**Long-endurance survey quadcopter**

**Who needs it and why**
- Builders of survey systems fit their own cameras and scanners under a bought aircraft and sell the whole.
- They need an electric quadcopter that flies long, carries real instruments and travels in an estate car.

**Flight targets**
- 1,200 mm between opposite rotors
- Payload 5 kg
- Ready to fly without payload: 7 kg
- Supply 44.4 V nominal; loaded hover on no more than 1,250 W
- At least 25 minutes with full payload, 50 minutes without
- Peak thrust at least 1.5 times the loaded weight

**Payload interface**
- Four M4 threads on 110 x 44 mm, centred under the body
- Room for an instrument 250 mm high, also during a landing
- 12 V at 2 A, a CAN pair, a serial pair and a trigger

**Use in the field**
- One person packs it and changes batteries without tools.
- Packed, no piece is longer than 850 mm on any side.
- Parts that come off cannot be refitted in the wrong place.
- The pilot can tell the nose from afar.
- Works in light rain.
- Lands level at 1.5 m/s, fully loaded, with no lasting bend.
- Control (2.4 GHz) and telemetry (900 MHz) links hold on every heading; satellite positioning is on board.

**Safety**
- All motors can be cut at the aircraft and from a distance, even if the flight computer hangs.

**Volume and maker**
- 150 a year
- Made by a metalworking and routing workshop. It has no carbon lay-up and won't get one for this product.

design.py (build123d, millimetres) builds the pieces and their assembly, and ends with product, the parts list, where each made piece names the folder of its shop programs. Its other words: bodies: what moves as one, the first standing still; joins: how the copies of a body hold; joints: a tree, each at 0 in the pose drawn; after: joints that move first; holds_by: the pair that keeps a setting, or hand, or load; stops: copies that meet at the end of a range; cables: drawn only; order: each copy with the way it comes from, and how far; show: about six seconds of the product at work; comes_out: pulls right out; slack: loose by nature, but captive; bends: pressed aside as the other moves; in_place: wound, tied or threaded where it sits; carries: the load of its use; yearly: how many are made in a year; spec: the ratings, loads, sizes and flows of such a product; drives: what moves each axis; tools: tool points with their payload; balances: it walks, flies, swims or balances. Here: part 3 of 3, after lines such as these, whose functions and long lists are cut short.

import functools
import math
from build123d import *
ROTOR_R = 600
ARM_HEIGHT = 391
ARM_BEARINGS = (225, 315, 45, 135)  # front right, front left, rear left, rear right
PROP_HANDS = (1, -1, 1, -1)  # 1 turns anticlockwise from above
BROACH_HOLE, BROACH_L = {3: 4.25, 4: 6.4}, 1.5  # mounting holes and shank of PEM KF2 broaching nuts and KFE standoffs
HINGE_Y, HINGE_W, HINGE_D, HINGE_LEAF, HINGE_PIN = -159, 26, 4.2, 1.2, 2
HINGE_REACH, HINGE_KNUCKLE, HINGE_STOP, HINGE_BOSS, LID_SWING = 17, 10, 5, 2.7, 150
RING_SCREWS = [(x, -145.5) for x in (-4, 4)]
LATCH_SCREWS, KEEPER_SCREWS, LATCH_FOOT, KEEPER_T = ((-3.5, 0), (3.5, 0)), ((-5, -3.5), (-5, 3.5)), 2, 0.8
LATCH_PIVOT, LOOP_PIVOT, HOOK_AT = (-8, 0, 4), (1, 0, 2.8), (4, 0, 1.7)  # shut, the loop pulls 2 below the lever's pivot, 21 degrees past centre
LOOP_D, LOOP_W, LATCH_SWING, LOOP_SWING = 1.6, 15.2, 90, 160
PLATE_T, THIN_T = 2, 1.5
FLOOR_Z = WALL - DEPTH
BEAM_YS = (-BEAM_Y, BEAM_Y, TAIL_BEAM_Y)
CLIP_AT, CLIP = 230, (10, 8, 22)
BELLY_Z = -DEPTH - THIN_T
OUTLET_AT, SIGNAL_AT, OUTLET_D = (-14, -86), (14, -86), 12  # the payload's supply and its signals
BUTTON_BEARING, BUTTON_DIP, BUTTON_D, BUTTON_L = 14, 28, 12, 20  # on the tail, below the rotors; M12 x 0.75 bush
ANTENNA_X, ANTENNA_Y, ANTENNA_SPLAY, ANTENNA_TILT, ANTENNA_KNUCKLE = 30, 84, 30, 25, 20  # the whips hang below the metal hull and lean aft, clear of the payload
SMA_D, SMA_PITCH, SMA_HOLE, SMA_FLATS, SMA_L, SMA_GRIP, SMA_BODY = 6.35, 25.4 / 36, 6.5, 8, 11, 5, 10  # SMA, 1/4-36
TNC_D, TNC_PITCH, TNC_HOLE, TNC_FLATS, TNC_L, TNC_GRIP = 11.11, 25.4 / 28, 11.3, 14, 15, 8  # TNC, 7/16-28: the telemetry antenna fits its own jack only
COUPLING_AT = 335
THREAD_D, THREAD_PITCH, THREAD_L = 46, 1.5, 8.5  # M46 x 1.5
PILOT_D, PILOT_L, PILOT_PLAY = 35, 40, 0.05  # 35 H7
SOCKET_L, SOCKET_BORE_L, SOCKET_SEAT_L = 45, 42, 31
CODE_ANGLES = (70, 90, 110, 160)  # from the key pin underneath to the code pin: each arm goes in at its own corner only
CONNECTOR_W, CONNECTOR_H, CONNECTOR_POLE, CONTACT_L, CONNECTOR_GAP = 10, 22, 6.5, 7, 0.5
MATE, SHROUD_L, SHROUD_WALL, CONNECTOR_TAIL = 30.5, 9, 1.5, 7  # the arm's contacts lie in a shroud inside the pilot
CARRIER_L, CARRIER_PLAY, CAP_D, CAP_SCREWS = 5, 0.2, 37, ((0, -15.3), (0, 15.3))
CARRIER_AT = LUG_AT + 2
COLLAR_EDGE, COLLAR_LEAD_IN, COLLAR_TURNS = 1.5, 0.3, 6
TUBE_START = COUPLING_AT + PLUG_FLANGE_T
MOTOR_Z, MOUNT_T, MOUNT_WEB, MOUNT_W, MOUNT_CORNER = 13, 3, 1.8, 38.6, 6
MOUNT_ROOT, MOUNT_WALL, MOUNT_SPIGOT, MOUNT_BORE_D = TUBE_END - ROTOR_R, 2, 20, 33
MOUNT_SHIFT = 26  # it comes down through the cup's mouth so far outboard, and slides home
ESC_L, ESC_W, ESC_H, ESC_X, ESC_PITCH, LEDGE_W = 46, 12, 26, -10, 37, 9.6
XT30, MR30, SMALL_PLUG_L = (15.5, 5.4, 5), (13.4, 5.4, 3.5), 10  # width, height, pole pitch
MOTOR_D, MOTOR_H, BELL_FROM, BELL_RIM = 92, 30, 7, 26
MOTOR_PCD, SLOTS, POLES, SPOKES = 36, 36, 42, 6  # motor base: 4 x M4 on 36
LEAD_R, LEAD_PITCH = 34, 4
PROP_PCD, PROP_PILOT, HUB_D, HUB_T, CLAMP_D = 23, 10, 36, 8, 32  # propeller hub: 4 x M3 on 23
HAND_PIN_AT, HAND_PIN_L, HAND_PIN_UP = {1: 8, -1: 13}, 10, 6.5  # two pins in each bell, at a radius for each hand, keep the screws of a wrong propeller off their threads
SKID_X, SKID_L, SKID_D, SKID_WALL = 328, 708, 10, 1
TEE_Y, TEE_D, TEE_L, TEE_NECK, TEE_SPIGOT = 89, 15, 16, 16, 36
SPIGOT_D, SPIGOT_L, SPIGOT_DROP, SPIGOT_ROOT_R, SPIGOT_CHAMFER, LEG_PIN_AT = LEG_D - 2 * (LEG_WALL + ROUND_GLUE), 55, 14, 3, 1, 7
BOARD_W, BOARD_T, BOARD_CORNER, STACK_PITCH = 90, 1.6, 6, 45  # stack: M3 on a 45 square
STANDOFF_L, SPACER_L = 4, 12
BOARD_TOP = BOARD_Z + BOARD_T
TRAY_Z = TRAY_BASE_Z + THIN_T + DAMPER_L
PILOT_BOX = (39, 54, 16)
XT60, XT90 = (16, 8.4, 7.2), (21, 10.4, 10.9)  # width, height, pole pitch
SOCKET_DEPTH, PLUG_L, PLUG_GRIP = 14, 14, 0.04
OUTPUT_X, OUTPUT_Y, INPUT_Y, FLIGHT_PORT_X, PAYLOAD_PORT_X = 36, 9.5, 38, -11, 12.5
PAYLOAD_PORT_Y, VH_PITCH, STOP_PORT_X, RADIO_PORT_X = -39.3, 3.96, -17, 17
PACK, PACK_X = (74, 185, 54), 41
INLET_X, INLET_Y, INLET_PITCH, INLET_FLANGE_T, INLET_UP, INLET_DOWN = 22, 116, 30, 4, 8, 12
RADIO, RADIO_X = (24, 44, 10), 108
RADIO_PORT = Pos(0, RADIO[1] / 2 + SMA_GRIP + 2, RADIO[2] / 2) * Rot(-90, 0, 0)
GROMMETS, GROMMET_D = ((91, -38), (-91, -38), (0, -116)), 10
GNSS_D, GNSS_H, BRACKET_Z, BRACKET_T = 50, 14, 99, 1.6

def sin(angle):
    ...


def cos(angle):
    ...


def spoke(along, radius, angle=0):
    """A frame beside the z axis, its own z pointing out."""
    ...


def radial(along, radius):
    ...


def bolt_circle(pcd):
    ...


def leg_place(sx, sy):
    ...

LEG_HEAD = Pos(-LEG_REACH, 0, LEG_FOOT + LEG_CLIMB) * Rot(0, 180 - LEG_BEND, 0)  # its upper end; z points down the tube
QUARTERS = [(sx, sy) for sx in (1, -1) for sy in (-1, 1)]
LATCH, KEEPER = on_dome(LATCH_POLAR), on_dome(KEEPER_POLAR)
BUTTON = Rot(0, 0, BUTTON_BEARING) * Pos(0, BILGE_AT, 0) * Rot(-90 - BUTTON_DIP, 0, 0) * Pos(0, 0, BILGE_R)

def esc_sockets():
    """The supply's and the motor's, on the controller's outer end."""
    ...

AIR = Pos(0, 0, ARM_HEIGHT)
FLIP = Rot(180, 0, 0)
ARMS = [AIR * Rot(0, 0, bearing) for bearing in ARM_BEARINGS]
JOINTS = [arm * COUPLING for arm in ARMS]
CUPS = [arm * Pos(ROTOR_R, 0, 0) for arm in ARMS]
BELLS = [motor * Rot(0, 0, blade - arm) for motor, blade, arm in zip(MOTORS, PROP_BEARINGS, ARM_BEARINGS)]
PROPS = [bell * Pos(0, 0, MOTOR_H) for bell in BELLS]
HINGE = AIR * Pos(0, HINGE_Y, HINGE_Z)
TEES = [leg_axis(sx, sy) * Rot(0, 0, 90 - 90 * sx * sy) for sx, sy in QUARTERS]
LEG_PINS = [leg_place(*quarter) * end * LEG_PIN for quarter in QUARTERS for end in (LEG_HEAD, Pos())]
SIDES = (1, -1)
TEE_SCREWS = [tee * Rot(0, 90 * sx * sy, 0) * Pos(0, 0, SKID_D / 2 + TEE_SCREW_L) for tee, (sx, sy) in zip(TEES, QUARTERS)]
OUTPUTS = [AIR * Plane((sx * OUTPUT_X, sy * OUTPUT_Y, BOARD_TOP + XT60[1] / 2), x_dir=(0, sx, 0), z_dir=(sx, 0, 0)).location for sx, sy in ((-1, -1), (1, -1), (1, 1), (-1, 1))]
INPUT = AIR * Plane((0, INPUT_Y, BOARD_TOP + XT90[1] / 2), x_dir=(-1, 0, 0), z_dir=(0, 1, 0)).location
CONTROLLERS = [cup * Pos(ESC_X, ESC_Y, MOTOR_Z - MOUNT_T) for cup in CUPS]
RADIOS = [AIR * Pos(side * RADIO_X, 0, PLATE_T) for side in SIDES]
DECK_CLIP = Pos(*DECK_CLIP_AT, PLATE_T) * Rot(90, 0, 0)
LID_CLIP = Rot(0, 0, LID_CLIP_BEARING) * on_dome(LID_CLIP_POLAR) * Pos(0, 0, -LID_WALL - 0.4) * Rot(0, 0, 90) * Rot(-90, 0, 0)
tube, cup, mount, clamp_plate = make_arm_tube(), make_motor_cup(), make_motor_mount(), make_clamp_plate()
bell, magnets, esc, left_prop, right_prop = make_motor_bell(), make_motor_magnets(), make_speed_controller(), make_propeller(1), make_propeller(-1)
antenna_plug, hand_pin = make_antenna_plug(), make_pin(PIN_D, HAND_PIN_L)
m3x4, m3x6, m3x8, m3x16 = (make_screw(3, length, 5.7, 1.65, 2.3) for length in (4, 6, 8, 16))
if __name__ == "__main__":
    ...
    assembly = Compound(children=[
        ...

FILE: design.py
        *[place * bell for place in BELLS],  # Motor bell
        *[place * magnets for place in BELLS],  # Motor magnets
        *[place * Pos(side * HAND_PIN_AT[hand], 0, MOTOR_H + HAND_PIN_UP - HAND_PIN_L) * hand_pin for place, hand in zip(BELLS, PROP_HANDS) for side in SIDES],  # Hand pin
        *[place * left_prop for place in PROPS[::2]],  # Anticlockwise propeller
        *[place * right_prop for place in PROPS[1::2]],  # Clockwise propeller
        *[place * Pos(0, 0, HUB_T) * clamp_plate for place in PROPS],  # Clamp plate
        *[place * hole * Pos(0, 0, HUB_T + PLATE_T) * m3x16 for place in PROPS for hole in bolt_circle(PROP_PCD)],  # Propeller screw
    ])


# ---------------------------------------------------------------- product

CORNERS = ("front right", "front left", "rear left", "rear right")
MOTOR = "brushless outrunner motor 8308, 100 rpm/V, 36 slots, 42 poles, 48 V 1200 W"
HINGE_UNIT, LATCH_UNIT = "brass-plated steel friction hinge 26 x 17, 0.4 N m, with a stop at 150 degrees", "stainless mini toggle latch with spring loop"
ARM_CONNECTOR = "polarised blind-mate connector, 2 x 40 A and 2 signal poles"
CARBON, ANODISED = "#1c1c1e plastic", "black anodised aluminium"
WHITE, RED = "white paint", "#d01c18 paint"


def made(folder, material, finish, **more):
    return {"folder": folder, "material": material, "finish": finish, **more}


def bought(name, finish, material, grams, **more):
    return {"bought": name, "finish": finish, "material": material, "grams": grams, **more}


def standard(name, finish="blackened steel"):
    return {"bought": name, "finish": finish}


def thread(male, d, pitch, start, end):
    return {"male": male, "d": d, "pitch": pitch, "from": list(start), "to": list(end)}


def tapped(d, pitch, places, depth):
    return [thread(False, d, pitch, place.position, (place * Pos(0, 0, -depth)).position) for place in places]


def sma(male, length, place=Pos()):
    return [thread(male, SMA_D, round(SMA_PITCH, 3), place.position, (place * Pos(0, 0, length)).position)]


def tnc(male, length):
    return [thread(male, TNC_D, round(TNC_PITCH, 3), (0, 0, 0), (0, 0, length))]


def names(piece, count, group=0):
    """The copies of a piece, so many at a time."""
    return [f"{piece}-{group * count + n + 1}" for n in range(count)]


def one(piece, k):
    """The copy on arm k."""
    if piece in ("tube", "cup"):
        return f"{'Front' if k < 2 else 'Rear'} {piece}-{k % 2 + 1}"
    if piece == "plug":
        return f"{CORNERS[k].capitalize()} plug-1"
    if piece == "propeller":
        return f"{'Anticlockwise' if PROP_HANDS[k] > 0 else 'Clockwise'} propeller-{k // 2 + 1}"
    return f"{piece}-{k + 1}"


def way(place, sign=1):
    return [round(sign * v, 6) for v in Plane(place).z_dir]


def put(copies, toward, travel, **more):
    return {"put": [copies] if isinstance(copies, str) else copies, "from": toward, "travel": travel, **more}


def group(name, first, *steps):
    return {"group": name, "steps": [{"put": [first] if isinstance(first, str) else first}, *steps]}


UP, DOWN = [0, 0, 1], [0, 0, -1]
MOTOR_FIXED = lambda k: [one("Motor base", k), one("Motor stator", k), one("Motor winding", k), *names("Motor bearing", 2, k)]
MOTOR_MOVING = lambda k: [one("Motor bell", k), one("Motor magnets", k)]


def arm_body(k):
    singles = ("plug", "Coupling seal", "Plug carrier", "Arm connector", "tube", "Tube pin", "cup", "Cup pin", "Motor mount", "Speed controller", "Supply plug", "Phase plug")
    return [*(one(piece, k) for piece in singles), *names("Controller screw", 2, k), *MOTOR_FIXED(k), *names("Tube screw", 4, k), *names("Motor screw", 4, k)]

def corner_joins(k):
    pairs = (("Key pin", "Arm socket", "press"), ("Code pin", "Arm socket", "press"), ("Arm rib", "Arm socket", "glue"),
             ("plug", "Plug carrier", "glue"), ("Plug carrier", "Arm connector", "glue"), ("plug", "tube", "glue"), ("Tube pin", "plug", "glue"),
             ("tube", "Motor mount", "glue"), ("tube", "cup", "glue"), ("cup", "Motor mount", "glue"), ("Cup pin", "Motor mount", "glue"),
             ("Supply plug", "Speed controller", "press"), ("Phase plug", "Speed controller", "press"), ("Tee", "Leg", "glue"))
    return [*([one(a, k), one(b, k), how] for a, b, how in pairs),
            *([one(piece, k), shell, "glue"] for piece in ("Arm socket", "Arm rib", "Seam strip") for shell in ("Lower shell-1", "Upper shell-1")),
            [one("Ladder bracket", k), "Lower shell-1", "glue"], [one("Ladder bracket", k), "Rim ring-1", "glue"], [one("Arm rib", k), "Rim ring-1", "glue"],
            [one("Leg", k), f"Gear bridge-{k % 2 + 1}", "glue"], *([pin, one("Leg", k), "glue"] for pin in names("Leg pin", 2, k)), *([pin, one("Motor bell", k), "glue"] for pin in names("Hand pin", 2, k)), [one("Gear stud", k), "Cross plate-1", "glue"],
            [one("Arm rib", k), "Cross plate-1", "glue"], [one("Arm rib", k), "Deck rail-1" if k in (1, 2) else "Deck rail-2", "glue"],
            [one("Gear rib", k), "Cross plate-1", "glue"], [one("Gear rib", k), "Lower shell-1", "glue"],
            [one("Payload nut", k), "Cross plate-1", "press"], [one("Board standoff", k), "Cross plate-1", "press"], [one("Rail nut", k), f"Deck rail-{k // 2 + 1}", "press"],
            [one("Arm output", k), "Power board-1", "solder"], *([one("Rubber mount", k), tray, "snap"] for tray in names("Controller tray", 2)),
            # Sleeves and rings are stretched over the skid, and the plug is squeezed into it
            [one("Skid sleeve", k), f"Skid-{k // 2 + 1}", "press"], [one("Skid plug", k), f"Skid-{k // 2 + 1}", "press"],
            *([ring, f"Skid-{k // 2 + 1}", "press"] for ring in names("Skid ring", 2, k))]


def socket_order(k):
    out, inward, name = way(JOINTS[k]), way(JOINTS[k], -1), f"{CORNERS[k]} socket"
    return [group(name, one("Arm socket", k), put(one("Code pin", k), way(JOINTS[k] * spoke(0, 0, CODE_ANGLES[k])), 10), put(one("Lock ring", k), out, 15),
                  put(one("Body connector", k), inward, 20), put(one("Socket cap", k), inward, 10), put(names("Cap screw", 2, k), inward, 15)),
            put("@" + name, out, 70), put(one("Key pin", k), DOWN, 10), *(put(screw, way(JOINTS[k] * place), 10) for screw, place in zip(names("Stub screw", 4, k), radial(0, 0)))]


def arm_order(k):
    out, inward, name = way(JOINTS[k]), way(JOINTS[k], -1), f"{CORNERS[k]} arm"

    def lowered(copy, x, y):
        """Down through the cup's mouth, so far from its place, and then across."""
        return {"put": [copy], "path": [[round(v, 3) for v in (Rot(0, 0, ARM_BEARINGS[k]) * Pos(x, y)).position], [0, 0, 60]]}

    return [group(name, one("plug", k), put(one("Coupling seal", k), inward, 45), put(one("Plug carrier", k), inward, 25), put(one("Arm connector", k), inward, 25),
                  put(one("tube", k), out, 30), put(one("Tube pin", k), DOWN, 10), put(one("Collar", k), out, 230),
                  *(put(screw, way(JOINTS[k] * place), 10) for screw, place in zip(names("Tube screw", 4, k), radial(0, 0))),
                  put(one("cup", k), out, 45), lowered(one("Motor mount", k), MOUNT_SHIFT, 0), put(one("Cup pin", k), DOWN, 10),
                  lowered(one("Speed controller", k), -ESC_X, LEDGE_W + 0.5), put(names("Controller screw", 2, k), UP, 30),
                  lowered(one("Supply plug", k), 8, 0), lowered(one("Phase plug", k), 8, 0), put(MOTOR_FIXED(k) + MOTOR_MOVING(k), UP, 30), put(names("Hand pin", 2, k), UP, 10), put(names("Motor screw", 4, k), DOWN, 60)),
            put("@" + name, out, 60), put(one("propeller", k), UP, 20), put(one("Clamp plate", k), UP, 10), put(names("Propeller screw", 4, k), UP, 25)]


def gear_order(side):
    skid, steps = f"Skid-{side + 1}", []
    for k in (2 * side, 2 * side + 1):
        steps += [put(one("Leg", k), way(leg_place(*QUARTERS[k]) * LEG_HEAD), SPIGOT_L + 10), put(one("Tee", k), way(TEES[k], -1), TEE_SPIGOT + 10),
                  *(put(one("Leg pin", n), way(LEG_PINS[n]), 20) for n in (2 * k, 2 * k + 1))]
    steps.append(put(skid, [0, -1, 0], SKID_L))
    for k in (2 * side, 2 * side + 1):
        outward = [0, QUARTERS[k][1], 0]
        steps += [put(one("Tee screw", k), way(TEE_SCREWS[k]), 10), {"put": names("Skid ring", 1, 2 * k), "in_place": "threaded"},  # the inner ring goes on as the skid passes from tee to tee
                  put(names("Skid ring", 1, 2 * k + 1), outward, 270), put(one("Skid sleeve", k), outward, 260), put(one("Skid plug", k), outward, 15)]
    return steps


def latch_pose(lever):
    """The latch with its lever raised so far, and the loop's bar sliding back along the keeper's plate."""
    eye = (Pos(LATCH_PIVOT) * Rot(0, -lever, 0) * Pos(Vector(LOOP_PIVOT) - Vector(LATCH_PIVOT))).position
    shut, raised = ((KEEPER.inverse() * LATCH * Pos(at)).position - Vector(HOOK_AT) for at in (LOOP_PIVOT, eye))
    return {"latch": lever, "loop": round(lever - math.degrees(math.asin(raised.Z / shut.length) - math.asin(shut.Z / shut.length)), 1)}


def lead(d, colour, place, *points):
    """A cable through points (body, place, direction), given in a frame."""
    turn = Location((0, 0, 0), place.orientation)
    return {"d": d, "finish": f"{colour} rubber", "through": [[body, [round(v, 2) for v in (place * Pos(at)).position], [round(v, 3) for v in (turn * Pos(Vector(to).normalized())).position]] for body, at, to in points]}


def arm_leads(k):
    """From the power board and the flight controller to the coupling, on to the speed controller, and up to the motor."""
    arm, sx, sy = f"{CORNERS[k]} arm", *((-1, -1), (1, -1), (1, 1), (-1, 1))[k]
    side, X, Y, BACK = -sx * sy, (1, 0, 0), (0, 1, 0), (-1, 0, 0)
    body_end, arm_end = COUPLING_AT - SOCKET_L - CARRIER_PLAY - CONNECTOR_TAIL, COUPLING_AT - CARRIER_AT + CONNECTOR_TAIL
    plug_x, plug_z = OUTPUT_X + SOCKET_DEPTH + PLUG_L, BOARD_TOP + XT60[1] / 2
    supply, phases = ((CUPS[k].inverse() * CONTROLLERS[k] * place * Pos(0, 0, SMALL_PLUG_L)).position for place in esc_sockets())

    def on_arm(x, y, z):
        return (ARMS[k].inverse() * AIR * Pos(sx * x, sy * y, z)).position

    outward, cables = (1, side, 0), []
    for d, colour, pole, start in ((3.4, "red", 1, on_arm(plug_x, OUTPUT_Y + sx * sy * XT60[2] / 2, plug_z)), (3.4, "black", -1, on_arm(plug_x, OUTPUT_Y - sx * sy * XT60[2] / 2, plug_z)),
                                   (2.2, "white", 0, on_arm(PILOT_BOX[0] / 2 - 2, 12, TRAY_Z + THIN_T + PILOT_BOX[2] / 2))):
        z, low = pole * CONNECTOR_POLE, 3.2 * pole
        cables.append(lead(d, colour, ARMS[k], ("frame", start, outward), ("frame", (100, side * (50 - 5 * pole * side), -24 if pole else -13), (1, -0.4 * side, 0.15 * abs(pole))),
                           ("frame", (150, side * 18, z - 10), (1, -0.4 * side, 0.3)), ("frame", (205, side * 7, z), X), ("frame", (235, side * 6, z), X), ("frame", (body_end, 0, z), X)))
        # It runs 175 round the free side of the cup, so that the plug comes out over the rim
        cables.append(lead(d, colour, CUPS[k], (arm, (arm_end - ROTOR_R, 0, z), X), (arm, (TUBE_START + 30 - ROTOR_R, 0, z), X), (arm, (MOUNT_ROOT - 8, 0, low - 2), X),
                           (arm, (-30, -10, low - 12), (0.5, -1, -0.5)), (arm, (-22, -30, low - 18), (0.7, -1, 0)), (arm, (2, -42, low - 17), X), (arm, (38, -4, low - 11), Y),
                           (arm, (37.5, 9, low - 9), (-0.1, 1, 0.1)), (arm, supply + Vector(0, 0, pole * XT30[2]), BACK)))
    for colour, pole in (("red", -1), ("blue", 0), ("black", 1)):
        # About 105 long: the motor is plugged in beside the cup, and then set down on the mount
        cables.append(lead(2.6, colour, CUPS[k], (arm, (pole * LEAD_PITCH, -LEAD_R, MOTOR_Z + 2), (0, 0, -1)), (arm, (19 + pole, -34, 3 * pole), (1, 0.3, -0.1)),
                           (arm, (42, 0, 2.5 + 3 * pole), Y), (arm, (39, 17, 2.5 + 3 * pole), (-0.4, 1, 0)), (arm, phases + Vector(0, 0, pole * MR30[2]), BACK)))
    return cables


def body_leads():
    F, X, Y, Z, BACK, SINK = "frame", (1, 0, 0), (0, 1, 0), (0, 0, 1), (0, -1, 0), (0, 0, -1)
    pole, port_z, front = XT90[2] / 2, TRAY_Z + THIN_T + PILOT_BOX[2] / 2, 2 - PILOT_BOX[1] / 2
    plug_top, small, rear = INLET_UP + PLUG_L, (-BOARD_W / 2, BOARD_TOP + 2), (BOARD_W / 2, BOARD_TOP + 2)
    link = INLET_X - pole
    cables = [lead(5, "red", AIR, *((F, (-link * cos(a), INLET_Y, -INLET_DOWN - link * sin(a)), (sin(a), 0, -cos(a))) for a in range(0, 181, 45)))]
    for side, colour in ((1, "red"), (-1, "black")):
        # A loop 200 long: the deck lifts out over the rim, and a hand reaches the main plug under it
        cables.append(lead(5, colour, AIR, (F, (side * (INLET_X + pole), INLET_Y, -INLET_DOWN), SINK), (F, (side * 42, 129, -33), (0.8 * side, 0.6, -0.15)), (F, (side * 64, 136, -31), (side, -0.1, 0.1)),
                           (F, (side * 84, 115, -30), BACK), (F, (side * 62, 95, -37), (-side, 0.1, -0.1)), (F, (side * 30, 100, -40), (-side, 0, 0)),
                           (F, (side * pole, INPUT_Y + SOCKET_DEPTH + PLUG_L + 10, BOARD_TOP + XT90[1] / 2), BACK), (F, (side * pole, INPUT_Y + SOCKET_DEPTH + PLUG_L, BOARD_TOP + XT90[1] / 2), BACK)))
        for x in (-INLET_X, INLET_X):
            cables.append(lead(5, colour, AIR, (F, (x + side * pole, PACK[1] / 2, plug_top + INLET_Y - PACK[1] / 2), Y), (F, (x + side * pole, INLET_Y, plug_top), SINK)))
        # Each radio's lead has as much to spare under the deck
        cables.append(lead(1.8, "black", AIR, (F, (side * (RADIO_X - 8), -RADIO[1] / 2, 10), BACK), (F, (side * (GROMMETS[0][0] + 1), GROMMETS[0][1], 1), SINK), (F, (side * 112, -34, -12), (side, 0.3, 0)),
                           (F, (side * 138, 0, -14), Y), (F, (side * 108, 22, -14), (-side, 0, 0)), (F, (side * 50, 2, port_z), (-side, -0.1, 0)), (F, (side * (PILOT_BOX[0] / 2 - 2), 0, port_z), (-side, 0, 0))))
        cables.append(lead(1.8, colour, AIR, (F, (PAYLOAD_PORT_X - 2 * side, PAYLOAD_PORT_Y, BOARD_TOP + 10), Z), (F, (9 - 2 * side, -48, -26), (-0.4, -1, 0.1)), (F, (-6 - 2 * side, -72, -28), (-0.5, -1, -0.3)),
                           (F, (OUTLET_AT[0] - 1.5 * side, OUTLET_AT[1], FLOOR_Z + 7.5), SINK)))
        # RG178 coax from each radio, round the deck's edge and through a window of the rib, to its antenna's jack in the belly
        cables.append(lead(1.8, "#b98d5c", AIR, (F, (AIR.inverse() * RADIOS[side < 0] * RADIO_PORT * Pos(0, 0, SMA_BODY)).position, Y), (F, (side * 114, 58, 7), (0.7 * side, 1, 0)),
                           (F, (side * 124, 68, -4), (0.2 * side, 0.2, -1)), (F, (side * 112, 71, -17), (-side, 0.1, -0.2)), (F, (side * 86, 86, -20), (-side, 1, 0)), (F, (side * 62, 98, -19), (-side, 0, 0)),
                           (F, (side * 43, 89, -24), (-side, -0.8, -1)), (F, (side * ANTENNA_X, ANTENNA_Y, FLOOR_Z + SMA_BODY), SINK)))
    cables.append(lead(3, "grey", AIR, (F, (FLIGHT_PORT_X, *small), BACK), (F, (FLIGHT_PORT_X, -53, -39), (0, -1, 1)), (F, (FLIGHT_PORT_X, -56, -32), Z), (F, (FLIGHT_PORT_X, -51, -22.5), (0, 1, 0.7)),
                       (F, (FLIGHT_PORT_X, front, port_z), Y)))
    cables.append(lead(3, "blue", AIR, (F, (-FLIGHT_PORT_X, front, port_z), BACK), (F, (14, -42, -16), (0.4, -1, -0.6)), (F, (21, -56, -24), (0.3, -1, -0.3)), (F, (19, -76, -27), (-0.4, -1, -0.3)),
                       (F, (*SIGNAL_AT, FLOOR_Z + 7.5), SINK)))
    cables.append(lead(2, "red", AIR, (F, (BUTTON * Pos(0, 0, -BUTTON_L)).position, way(BUTTON, -1)), (F, (-40, 122, -18), (0, -1, -0.5)), (F, (-24, 80, -27), (0.2, -1, -0.3)), (F, (STOP_PORT_X, *rear), BACK)))
    cables.append(lead(1.8, "red", AIR, (F, (RADIO_X - 10, -RADIO[1] / 2, 10), BACK), (F, (GROMMETS[0][0] - 1, GROMMETS[0][1], 1), SINK), (F, (108, -28, -9), (1, 0.5, 0)), (F, (122, 4, -9), Y),
                       (F, (80, 32, -8), (-1, 0.1, 0)), (F, (48, 36, -14), (-1, 0.3, -0.4)), (F, (32, 48, -23), (-0.7, 1, -0.5)), (F, (21, 61, -34), (-0.6, 0.1, -1)), (F, (RADIO_PORT_X, *rear), BACK)))
    # Between its two clips the receiver's lead is 200 long; the open lid takes 160
    deck, lid = ((place * Pos(0, CLIP[1] / 2, 0)).position for place in (DECK_CLIP, LID_CLIP))
    along = Plane(LID_CLIP).x_dir * math.copysign(1, -Plane(LID_CLIP).x_dir.X)
    cables.append(lead(3, "black", AIR, (F, (0, front, port_z), BACK), (F, (-1, -41, -16), (-0.2, -1, -0.7)), (F, (-6, -53, -22), (-0.6, -1, -0.1)), (F, (-26, -74, -17), (-1, -1, 0.2)), (F, (-50, -100, -14), BACK), (F, (-22, -119, -16), X), (F, (*GROMMETS[2], 1), Z),
                       (F, (14, -115, 13), X), (F, deck, X), (F, (60, -109, 7), (1, 0.3, 0.2)), (F, (75, -104, 24), Z), (F, (54, -102, 41), (-1, 0, 0)), (F, (20, -104, 33), (-1, 0, 0)),
                       ("lid", (-8, -114, 66), (-0.6, -0.1, 1)), ("lid", lid, along), ("lid", (-58, -88, 84), (0, 1, 0.5)), ("lid", (-30, -68, 100), (1, 0.3, 0.3)), ("lid", (0, -GNSS_D / 2 - 12, BRACKET_Z + 6), Y),
                       ("lid", (0, -GNSS_D / 2, BRACKET_Z + 6), Y)))
    return cables


LID_BODY = ["Lid-1", "Lid ring-1", "Hinge plate-2", "Hinge flap-1", "Latch keeper-1", "Receiver bracket-1", "Satellite receiver-1", "Lid clip-1", *(copy for piece in ("Flap screw", "Keeper screw", "Keeper nut") for copy in names(piece, 2))]
SPIN, LATCH_STEPS = 2160, (0, 30, 50, 70, LATCH_SWING)

product = {
    "name": "1,200 mm long-endurance quadcopter",
    "yearly": 150,
    "pieces": {
        "Lower shell": made("lower_shell", "aluminium 5052-H32", WHITE),
        "Upper shell": made("upper_shell", "aluminium 5052-H32", WHITE),
        "Seam strip": made("seam_strip", "aluminium 5052-H32", "aluminium"),
        "Lid": made("lid", "PC", WHITE),
        "Lid ring": made("lid_ring", "aluminium 6061-T6", "#a9c2ae paint"),
        "Hinge plate": made("hinge_plate", "aluminium 6061-T6", "aluminium"),
        "Gasket": made("gasket", "foam", "grey rubber"),
        "Cross plate": made("cross_plate", "phenolic laminate", CARBON),
        "Belly plate": made("belly_plate", "phenolic laminate", CARBON),
        "Arm rib": made("arm_rib", "phenolic laminate", CARBON),
        "Gear rib": made("gear_rib", "phenolic laminate", CARBON),  # bonded with a fillet of 3 along each side
        "Ladder bracket": made("ladder_bracket", "phenolic laminate", CARBON),
        "Rim ring": made("rim_ring", "aluminium 5052-H32", "aluminium"),
        "Deck beam": made("deck_beam", "phenolic laminate", CARBON),
        "Deck rail": made("deck_rail", "phenolic laminate", CARBON),
        "Deck": made("deck", "phenolic laminate", CARBON),
        "Controller tray": made("controller_tray", "phenolic laminate", CARBON),
        "Arm socket": made("arm_socket", "aluminium 7075-T6", ANODISED, threads=[thread(True, THREAD_D, THREAD_PITCH, (0, 0, 0), (0, 0, -THREAD_L))]),
        **{f"{corner.capitalize()} plug": made(f"{corner.replace(' ', '_')}_plug", "aluminium 7075-T6", ANODISED) for corner in CORNERS},  # each arm and its stub carry the same number, on labels
        "Collar": made("collar", "aluminium 6061-T6", ANODISED, threads=[thread(False, THREAD_D, THREAD_PITCH, (0, 0, -THREAD_L), (0, 0, 0))]),
        "Socket cap": made("socket_cap", "PA12", "black plastic"),
        "Plug carrier": made("plug_carrier", "PA12", "black plastic"),
        "Front tube": made("arm_tube", "aluminium 6061-T6", RED),
        "Rear tube": made("arm_tube", "aluminium 6061-T6", WHITE),
        "Front cup": made("motor_cup", "PC", RED),
        "Rear cup": made("motor_cup", "PC", WHITE),
        "Motor mount": made("motor_mount", "aluminium A356", "aluminium"),
        "Clamp plate": made("clamp_plate", "aluminium 6061-T6", ANODISED),
        "Gear bridge": made("gear_bridge", "aluminium 7075-T6", "black paint"),
        "Leg": made("leg", "aluminium 7075-T6", "#303032 paint"),
        "Tee": made("tee", "aluminium A356", "aluminium"),
        "Skid": made("skid", "aluminium 7075-T6", "#303032 paint"),
        "Skid sleeve": made("skid_sleeve", "foam", "#3c3c40 rubber"),  # one colour, so that the gear is right either way round
        "Power board": made("power_board", "FR4", "green plastic"),
        "Receiver bracket": made("receiver_bracket", "PA12", "white plastic"),
        "Motor base": bought(MOTOR, ANODISED, "aluminium", 40, threads=tapped(4, 0.7, [hole * FLIP for hole in bolt_circle(MOTOR_PCD)], 7)),
        "Motor stator": bought(MOTOR, "#44523f paint", "steel", 66),
        "Motor winding": bought(MOTOR, "#6b3a1e paint", "copper", 48),
        "Motor bearing": bought(MOTOR, "steel", "steel", 6),
        "Motor bell": bought(MOTOR, ANODISED, "aluminium", 74, threads=tapped(3, 0.5, [hole * Pos(0, 0, MOTOR_H) for hole in bolt_circle(PROP_PCD)], 6)),
        "Motor magnets": bought(MOTOR, "nickel", "steel", 35),
        "Anticlockwise propeller": bought("carbon propeller 30 x 10, anticlockwise", CARBON, "carbon laminate", 107),
        "Clockwise propeller": bought("carbon propeller 30 x 10, clockwise", CARBON, "carbon laminate", 107),
        "Speed controller": bought("brushless speed controller 12S 40 A, sensorless, opto input, limited to 23 A phase and 22 A supply current", ANODISED, "aluminium", 45,
                                   threads=tapped(3, 0.5, [Pos(side * ESC_PITCH / 2, 0, 0) for side in SIDES], 7)),
        "Supply plug": bought("XT30(2+2) plug 30 A with a signal pair", "#e8b81c plastic", "PA6", 2),
        "Phase plug": bought("MR30 three-pole plug 30 A", "#e8b81c plastic", "PA6", 2),
        "Battery pack": bought("lithium battery pack 6S 22.2 V 17 Ah 10C with 150 A fuse, 150 A protection board and thermistor", "#2f5f9e plastic", "lithium cells", 1500),
        "Pack strap": bought("hook-and-loop battery strap 20 x 300", "black fabric", "fabric", 6),
        "Pack plug": bought("XT90-S anti-spark plug 90 A", "#e8b81c plastic", "PA6", 8),
        "Main plug": bought("XT90-S anti-spark plug 90 A", "#e8b81c plastic", "PA6", 8),
        "Pack inlet": bought("XT90E panel socket 90 A", "#e8b81c plastic", "PA6", 10, threads=tapped(2.5, 0.45, [Pos(side * INLET_PITCH / 2, 0, 0) for side in SIDES], INLET_FLANGE_T)),
        "Board input": bought("XT90PW board socket 90 A", "#e8b81c plastic", "PA6", 8),
        "Arm output": bought("XT60PW board socket 60 A", "#e8b81c plastic", "PA6", 4),
        "Arm lead plug": bought("XT60 plug 60 A", "#e8b81c plastic", "PA6", 4),
        "Body connector": bought(ARM_CONNECTOR + ", female, float mount", "#e8b81c plastic", "PA6", 7),
        "Arm connector": bought(ARM_CONNECTOR + ", male, shrouded", "#e8b81c plastic", "PA6", 7),
        "Payload outlet": bought("round panel socket 12 mm, 12 V 5 A", "black plastic", "PA6", 4),
        "Signal outlet": bought("round panel socket 12 mm, six signal poles: CAN pair, serial pair, trigger and ground", "black plastic", "PA6", 4),
        "Flight controller": bought("flight controller 5 V 2 W with gyroscopes, accelerometers and barometer", "#3a3d42 plastic", "ABS", 40),
        "Control radio": bought("2.4 GHz control receiver 5 V with an SMA socket and a switched output", "black plastic", "ABS", 14, threads=sma(True, -SMA_GRIP - 2, RADIO_PORT)),
        "Telemetry radio": bought("900 MHz telemetry radio 5 V with an SMA socket", "black plastic", "ABS", 22, threads=sma(True, -SMA_GRIP - 2, RADIO_PORT)),
        "Control antenna": bought("2.4 GHz rubber dipole antenna with a knuckle, SMA", "black rubber", "ABS", 7, threads=sma(False, SMA_GRIP)),
        "Telemetry antenna": bought("900 MHz rubber whip antenna with a knuckle, TNC", "black rubber", "ABS", 12, threads=tnc(False, TNC_GRIP)),
        "Control jack": bought("sealed SMA bulkhead jack for RG178", "nickel", "brass", 3.5, threads=sma(True, -SMA_L)),
        "Telemetry jack": bought("sealed TNC bulkhead jack for RG178", "nickel", "brass", 10, threads=tnc(True, -TNC_L)),
        "Control nut": bought("SMA panel nut 1/4-36", "nickel", "brass", 0.3, threads=sma(False, 1.6)),
        "Telemetry nut": bought("TNC panel nut 7/16-28", "nickel", "brass", 1.2, threads=tnc(False, 2)),
        "Antenna plug": bought("SMA plug for RG178", "nickel", "brass", 2.5, threads=sma(False, -SMA_GRIP)),
        "Satellite receiver": bought("satellite receiver with compass 5 V", "black plastic", "ABS", 32),
        "Stop button": bought("latching panel push switch 12 mm, IP65, 24 V 1 A", "red plastic", "PA6", 5, threads=[thread(True, BUTTON_D, 0.75, (0, 0, 0), (0, 0, -10))]),
        "Button nut": bought("panel nut M12 x 0.75", "nickel", "brass", 1, threads=[thread(False, BUTTON_D, 0.75, (0, 0, 0), (0, 0, 2))]),
        "Stack spacer": bought("hexagon spacer M3 x 12, male-female", "aluminium", "aluminium", 0.8, threads=[thread(True, 3, 0.5, (0, 0, 0), (0, 0, -6)), thread(False, 3, 0.5, (0, 0, SPACER_L), (0, 0, 3))]),
        "Rubber mount": bought("hollow silicone damping ball 14 x 8, 30 Shore A, 0.13 N/mm, for a 6 hole in 1.5 plate", "#3466b0 rubber", "silicone", 0.5),
        "Hinge leaf": bought(HINGE_UNIT, "brass", "steel", 7),
        "Hinge flap": bought(HINGE_UNIT, "brass", "steel", 4.3, threads=tapped(2, 0.4, [Pos(x, y - HINGE_Y, HINGE_D / 2) for x, y in RING_SCREWS], HINGE_BOSS)),
        "Latch base": bought(LATCH_UNIT, "stainless steel", "stainless steel", 3.9, threads=tapped(2, 0.4, [Pos(at) * FLIP for at in LATCH_SCREWS], LATCH_FOOT)),
        "Latch lever": bought(LATCH_UNIT, "stainless steel", "stainless steel", 3.1),
        "Latch loop": bought(LATCH_UNIT, "stainless steel", "stainless steel", 1, flexible=True),
        "Latch keeper": bought("hooked keeper for a mini toggle latch", "blackened steel", "stainless steel", 1),
        "Skid plug": bought("rubber tube plug for 10 x 1", "black rubber", "rubber", 0.7),
        "Coupling seal": standard("ORING 32x1.5", "black rubber"),
        "Lock ring": standard("ORING 44x1.5", "black rubber"),  # its drag keeps the collar from shaking loose
        "Skid ring": standard("ORING 9.5x1.5", "black rubber"),  # a buffer beside the tee; it seals nothing
        "Grommet": bought("split rubber grommet for a 10 hole in 2 sheet, bore 6", "black rubber", "rubber", 0.6),
        **{f"{piece} clip": bought("self-adhesive cable clip 22 x 10", "white plastic", "PA6", 0.6) for piece in ("Cable", "Deck", "Lid")},
        "Gear buffer": bought("EPDM rubber washer 4 x 14 x 3", "black rubber", "rubber", 0.5),  # lets the bridge rock, and keeps the nut from shaking loose
        "Key pin": standard("ISO2338 2.5x6", "stainless steel"),
        "Code pin": standard("ISO2338 2.5x6", "stainless steel"),
        "Tube pin": standard("ISO2338 2x4", "stainless steel"),
        "Cup pin": standard("ISO2338 2x6", "stainless steel"),
        "Leg pin": standard("ISO2338 2x14", "stainless steel"),
        "Hand pin": standard("ISO2338 2x10", "stainless steel"),
        "Payload nut": bought("broaching nut PEM KF2-M4, for a 6.4 hole in laminate", "zinc steel", "steel", 1, threads=[thread(False, 4, 0.7, (0, 0, -BROACH_L), (0, 0, 2))]),
        "Rail nut": bought("broaching nut PEM KF2-M3, for a 4.22 +0.08 hole in laminate", "zinc steel", "steel", 0.3, threads=[thread(False, 3, 0.5, (0, 0, -BROACH_L), (0, 0, 1.5))]),
        "Board standoff": bought("broaching standoff PEM KFE-M3-4, for a 4.22 +0.08 hole in laminate", "zinc steel", "steel", 0.6, threads=[thread(False, 3, 0.5, (0, 0, STANDOFF_L), (0, 0, -BROACH_L))]),
        "Thumb nut": standard("DIN466 M4", "aluminium"),
        # The screws have a nylon locking patch, since liquid locker cracks polycarbonate, and those through the skin are bedded in sealant
        "Gear stud": standard("ISO4762 M4x35"),
        "Motor screw": standard("ISO7380 M4x10"),
        "Stub screw": standard("ISO7380 M3x4"),
        "Tube screw": standard("ISO7380 M3x4"),
        "Tray screw": standard("ISO7380 M3x6"),
        "Deck screw": standard("ISO7380 M3x6"),
        "Propeller screw": standard("ISO7380 M3x16"),
        "Inlet screw": standard("ISO7380 M2.5x6"),
        "Tee screw": standard("ISO4026 M3x4", "stainless steel"),
        "Controller screw": standard("ISO7380 M3x8"),
        "Cap screw": standard("ISO7045 M2x8", "stainless steel"),
        "Latch screw": standard("ISO7045 M2x3", "stainless steel"),
        "Leaf screw": standard("ISO7045 M2x5", "stainless steel"),
        "Flap screw": standard("ISO7045 M2x5", "stainless steel"),
        "Keeper screw": standard("ISO7045 M2x4", "stainless steel"),
        "Keeper nut": standard("ISO4032 M2", "stainless steel"),
    },
    "bodies": {
        "frame": ["Lower shell-1"],
        "lid": LID_BODY,
        "latch": ["Latch lever-1"],
        "loop": ["Latch loop-1"],
        **{f"{corner} arm": arm_body(k) for k, corner in enumerate(CORNERS)},
        **{f"{corner} collar": [one("Collar", k)] for k, corner in enumerate(CORNERS)},
        **{f"{corner} rotor": [*MOTOR_MOVING(k), *names("Hand pin", 2, k), one("propeller", k), one("Clamp plate", k), *names("Propeller screw", 4, k)] for k, corner in enumerate(CORNERS)},
    },
    "joins": [
        ["Upper shell-1", "Lower shell-1", "glue"],  # the seam is filled and the body painted after bonding
        ["Cross plate-1", "Lower shell-1", "glue"], ["Belly plate-1", "Lower shell-1", "glue"], ["Payload outlet-1", "Lower shell-1", "glue"], ["Signal outlet-1", "Lower shell-1", "glue"],
        ["Rim ring-1", "Upper shell-1", "glue"], ["Receiver bracket-1", "Lid-1", "glue"],
        ["Lid ring-1", "Lid-1", "glue"],  # a fillet of glue fills the wedge between ring and dome
        ["Hinge plate-1", "Rim ring-1", "glue"], ["Hinge plate-2", "Lid ring-1", "glue"], ["Board input-1", "Power board-1", "solder"],
        *([beam, "Deck-1", "glue"] for beam in names("Deck beam", len(BEAM_YS))),
        # Gasket, avionics and cable clips stick on with adhesive tape, and peel off for a change
        ["Gasket-1", "Upper shell-1", "glue"], ["Satellite receiver-1", "Receiver bracket-1", "glue"], ["Flight controller-1", "Controller tray-1", "glue"],
        ["Control radio-1", "Deck-1", "glue"], ["Telemetry radio-1", "Deck-1", "glue"], ["Deck clip-1", "Deck-1", "glue"], ["Lid clip-1", "Lid-1", "glue"],
        *([clip, rib, "glue"] for clip, rib in zip(names("Cable clip", 4), names("Arm rib", 4))),
        # The plugs hold by their sprung contacts, and pull out by hand
        ["Main plug-1", "Board input-1", "press"], *([plug, inlet, "press"] for plug, inlet in zip(names("Pack plug", 2) + names("Arm lead plug", 4), names("Pack inlet", 2) + names("Arm output", 4))),
        # Two straps through the deck's slots draw each pack down on it
        *([pack, "Deck-1", "rests"] for pack in names("Battery pack", 2)), *([one("Pack strap", k), f"Battery pack-{k // 2 + 1}", "tie"] for k in range(4)),
        *(join for k in range(4) for join in corner_joins(k)),
    ],
    "joints": [
        *({"name": f"{corner} arm", "type": "slide", "on": "frame", "moves": f"{corner} arm", "at": list(JOINTS[k].position), "axis": way(JOINTS[k]), "range": [0, PILOT_L + 5],
           "comes_out": True, "after": {f"{corner} collar": 360 * COLLAR_TURNS}} for k, corner in enumerate(CORNERS)),
        # Each collar is captive on its arm, between the plug's flange and the tube's screws, and comes away with it; a painted line shows it locked
        *({"name": f"{corner} collar", "type": "screw", "on": "frame", "moves": f"{corner} collar", "at": list(JOINTS[k].position), "axis": way(JOINTS[k]), "pitch": THREAD_PITCH,
           "range": [0, 360 * COLLAR_TURNS], "comes_out": True} for k, corner in enumerate(CORNERS)),
        *({"name": f"{corner} rotor", "type": "hinge", "on": f"{corner} arm", "moves": f"{corner} rotor", "at": list(PROPS[k].position), "axis": [0, 0, PROP_HANDS[k]]} for k, corner in enumerate(CORNERS)),
        # The squeezed gasket pulls on the loop, and so holds the shut lever down on its post, past centre
        {"name": "latch", "type": "hinge", "on": "frame", "moves": "latch", "at": list((AIR * LATCH * Pos(LATCH_PIVOT)).position), "axis": [1, 0, 0], "range": [0, LATCH_SWING], "holds_by": ["Latch loop-1", "Latch keeper-1"]},
        {"name": "loop", "type": "hinge", "on": "latch", "moves": "loop", "at": list((AIR * LATCH * Pos(LOOP_PIVOT)).position), "axis": [-1, 0, 0], "range": [0, LOOP_SWING], "slack": True},
        {"name": "lid", "type": "hinge", "on": "frame", "moves": "lid", "at": list(HINGE.position), "axis": [1, 0, 0], "range": [0, LID_SWING], "after": {"latch": LATCH_SWING, "loop": LOOP_SWING},
         "holds_by": ["Hinge flap-1", "Hinge leaf-1"]},
    ],
    "stops": [{"joint": "lid", "at": LID_SWING, "between": ["Hinge flap-1", "Hinge leaf-1"]}],
    "bends": [["Latch loop-1", "Latch keeper-1"]],
    "drives": [{"joint": f"{corner} rotor", "by": [one("Motor stator", k), one("Motor magnets", k)], "rated": 1.2, "peak": 2.2, "speed": 17400, "brake": False} for k, corner in enumerate(CORNERS)],
    "tools": [{"on": "Belly plate-1", "at": [0, 0, ARM_HEIGHT + BELLY_Z], "payload_kg": 5}],
    "balances": True,  # it flies
    # Rails
    #   44.4 V: two 6S packs in series, each with a 150 A fuse against short circuits, by their XT90-S plugs, the deck's inlets and a link, over 10 AWG to the power board;
    #     28 A in a loaded hover, 90 A at the most: the four speed controllers are limited to 22 A each, and the regulators take 2.
    #   5 V 2 A: a fused regulator on the power board, with the current and voltage signals in one six-core lead to the flight controller, which feeds radios and receiver.
    #   12 V 2 A: a regulator on the power board, fused before it and with 2.5 A behind it, by a 10 A JST VH plug and an 18 AWG pair to the payload outlet in the belly.
    # Each motor: three phase leads and an MR30 plug from the speed controller beside it, whose limit of 23 A gives the peak torque. That takes 44.4 V over 14 AWG from an XT60 output
    #   and its isolated signal pair from the flight controller, all through the connector in the coupling and an XT30(2+2) plug. It has no brake and no encoder: the controller senses the windings.
    # Sensors: gyroscopes and barometer in the flight controller; the satellite receiver and compass by the lead that loops past the lid's hinge; each radio by its lead through the deck.
    # Antennas: each radio feeds its own by a coax lead and a bulkhead jack; they hang under the belly, where the pilot below sees them and the hull is their ground plane.
    # Payload signals: a six-core lead from the flight controller brings a CAN pair, a serial pair, a trigger and their ground to the signal outlet in the belly.
    # Stop: four transistors on the power board switch the return of the arm outputs. The latching button on the tail, or the control radio's switched output from a safe distance,
    #   grounds their gates by a lead of its own, and so cuts all drives without the flight controller; a broken lead stops no motor in flight. Either pack plug cuts all power.
    "cables": [*(cable for k in range(4) for cable in arm_leads(k)), *body_leads()],
    # Leads are soldered to each connector before it goes in, and drawn through stub or tube with it
    # Sockets and arms cure in a jig that holds their axes in line and the motors' seats level
    "order": [
        {"put": ["Lower shell-1"]},
        group("floor", "Cross plate-1", put(names("Payload nut", 4), UP, 10), put(names("Board standoff", 4), UP, 15)), put("@floor", UP, 60),
        put(names("Arm rib", 4), UP, 60), put(names("Cable clip", 4), UP, 40), put(names("Seam strip", 4), UP, 20), put(names("Ladder bracket", 4), UP, 60),
        put("Belly plate-1", DOWN, 10), put(names("Gear stud", 4), UP, 130), put(names("Gear rib", 4), UP, 60),
        *(step for k in range(2) for step in (group(f"rail {k + 1}", f"Deck rail-{k + 1}", put(names("Rail nut", 2, k), DOWN, 10)), put(f"@rail {k + 1}", UP, 60))),
        group("top", "Upper shell-1", put("Rim ring-1", DOWN, 55), put("Hinge plate-1", DOWN, 55)), put("@top", UP, 70),
        *(step for k in range(4) for step in socket_order(k)),
        put(["Hinge leaf-1", "Hinge flap-1"], UP, 10), put(names("Leaf screw", 2), UP, 10),
        put(["Latch base-1", "Latch lever-1", "Latch loop-1"], way(LATCH), 15), {"put": names("Latch screw", 2), "path": [way(LATCH, -50), [0, 0, 70]]}, put("Gasket-1", UP, 10),
        put(names("Gear bridge", 2), DOWN, 35), put(names("Gear buffer", 4), DOWN, 25), put(names("Thumb nut", 4), DOWN, 25), *gear_order(0), *gear_order(1),
        put(["Payload outlet-1", "Signal outlet-1"], UP, 110), put(["Control jack-1", "Telemetry jack-1"], UP, 120), put(["Control nut-1", "Telemetry nut-1"], DOWN, 15), put(["Control antenna-1", "Telemetry antenna-1"], DOWN, 10),
        put("Stop button-1", way(BUTTON), 25), {"put": ["Button nut-1"], "path": [way(BUTTON, -60), [0, 0, 70]]},
        group("board", "Power board-1", put([*names("Arm output", 4), "Board input-1"], UP, 15)), put("@board", UP, 100),
        *(put(one("Arm lead plug", k), way(OUTPUTS[k]), 10) for k in range(4)), put("Main plug-1", way(INPUT), 10),
        put(names("Stack spacer", 4), UP, 100), group("tray base", "Controller tray-2", put(names("Rubber mount", 4), UP, 10)), put("@tray base", UP, 90), put(names("Tray screw", 4), UP, 90),
        put("Controller tray-1", UP, 80), put("Flight controller-1", UP, 80),
        group("deck", "Deck-1", put(names("Deck beam", len(BEAM_YS)), DOWN, 10), put(names("Pack inlet", 2), DOWN, 20), put(names("Inlet screw", 4), UP, 15),
              put(["Control radio-1", "Telemetry radio-1", "Deck clip-1"], UP, 10), put(names("Grommet", 3), UP, 10)),
        put("@deck", UP, 90), put(names("Deck screw", 4), UP, 70), put(names("Antenna plug", 2), [0, 1, 0], SMA_GRIP + 1),
        put(names("Battery pack", 2), UP, 70), {"put": names("Pack strap", 4), "in_place": "threaded"}, put(names("Pack plug", 2), UP, 60),
        group("receiver", "Receiver bracket-1", put("Satellite receiver-1", UP, 30)),
        put("Lid ring-1", UP, 10), put("Hinge plate-2", UP, 10), put(names("Flap screw", 2), UP, 10),
        group("lid", "Lid-1", put("Latch keeper-1", way(KEEPER), 10), put(names("Keeper screw", 2), way(KEEPER), 10), put(names("Keeper nut", 2), way(KEEPER, -1), 10),
              put("@receiver", DOWN, 80), put("Lid clip-1", DOWN, 50)),
        put("@lid", UP, 80, aside={"Latch loop-1": [0, 40, 0]}),  # the latch is open for this
        *(step for k in range(4) for step in arm_order(k)),
    ],
    "show": [
        *({"move": latch_pose(lever), "seconds": 0.1} for lever in LATCH_STEPS[1:]), {"move": {"loop": LOOP_SWING}, "seconds": 0.3},
        {"move": {"lid": LID_SWING}, "seconds": 1}, {"move": {"lid": 0}, "seconds": 1},
        *({"move": latch_pose(lever), "seconds": 0.1 if lever < LATCH_SWING else 0.3} for lever in LATCH_STEPS[::-1]),
        {"move": {f"{corner} rotor": SPIN for corner in CORNERS}, "seconds": 3.2, "steady": True},
    ],
    "carries": [{"on": names("Payload nut", 4), "newtons": 49}],
    "spec": {"grams": 7000, "volts": 44.4, "watts": 1250},
}
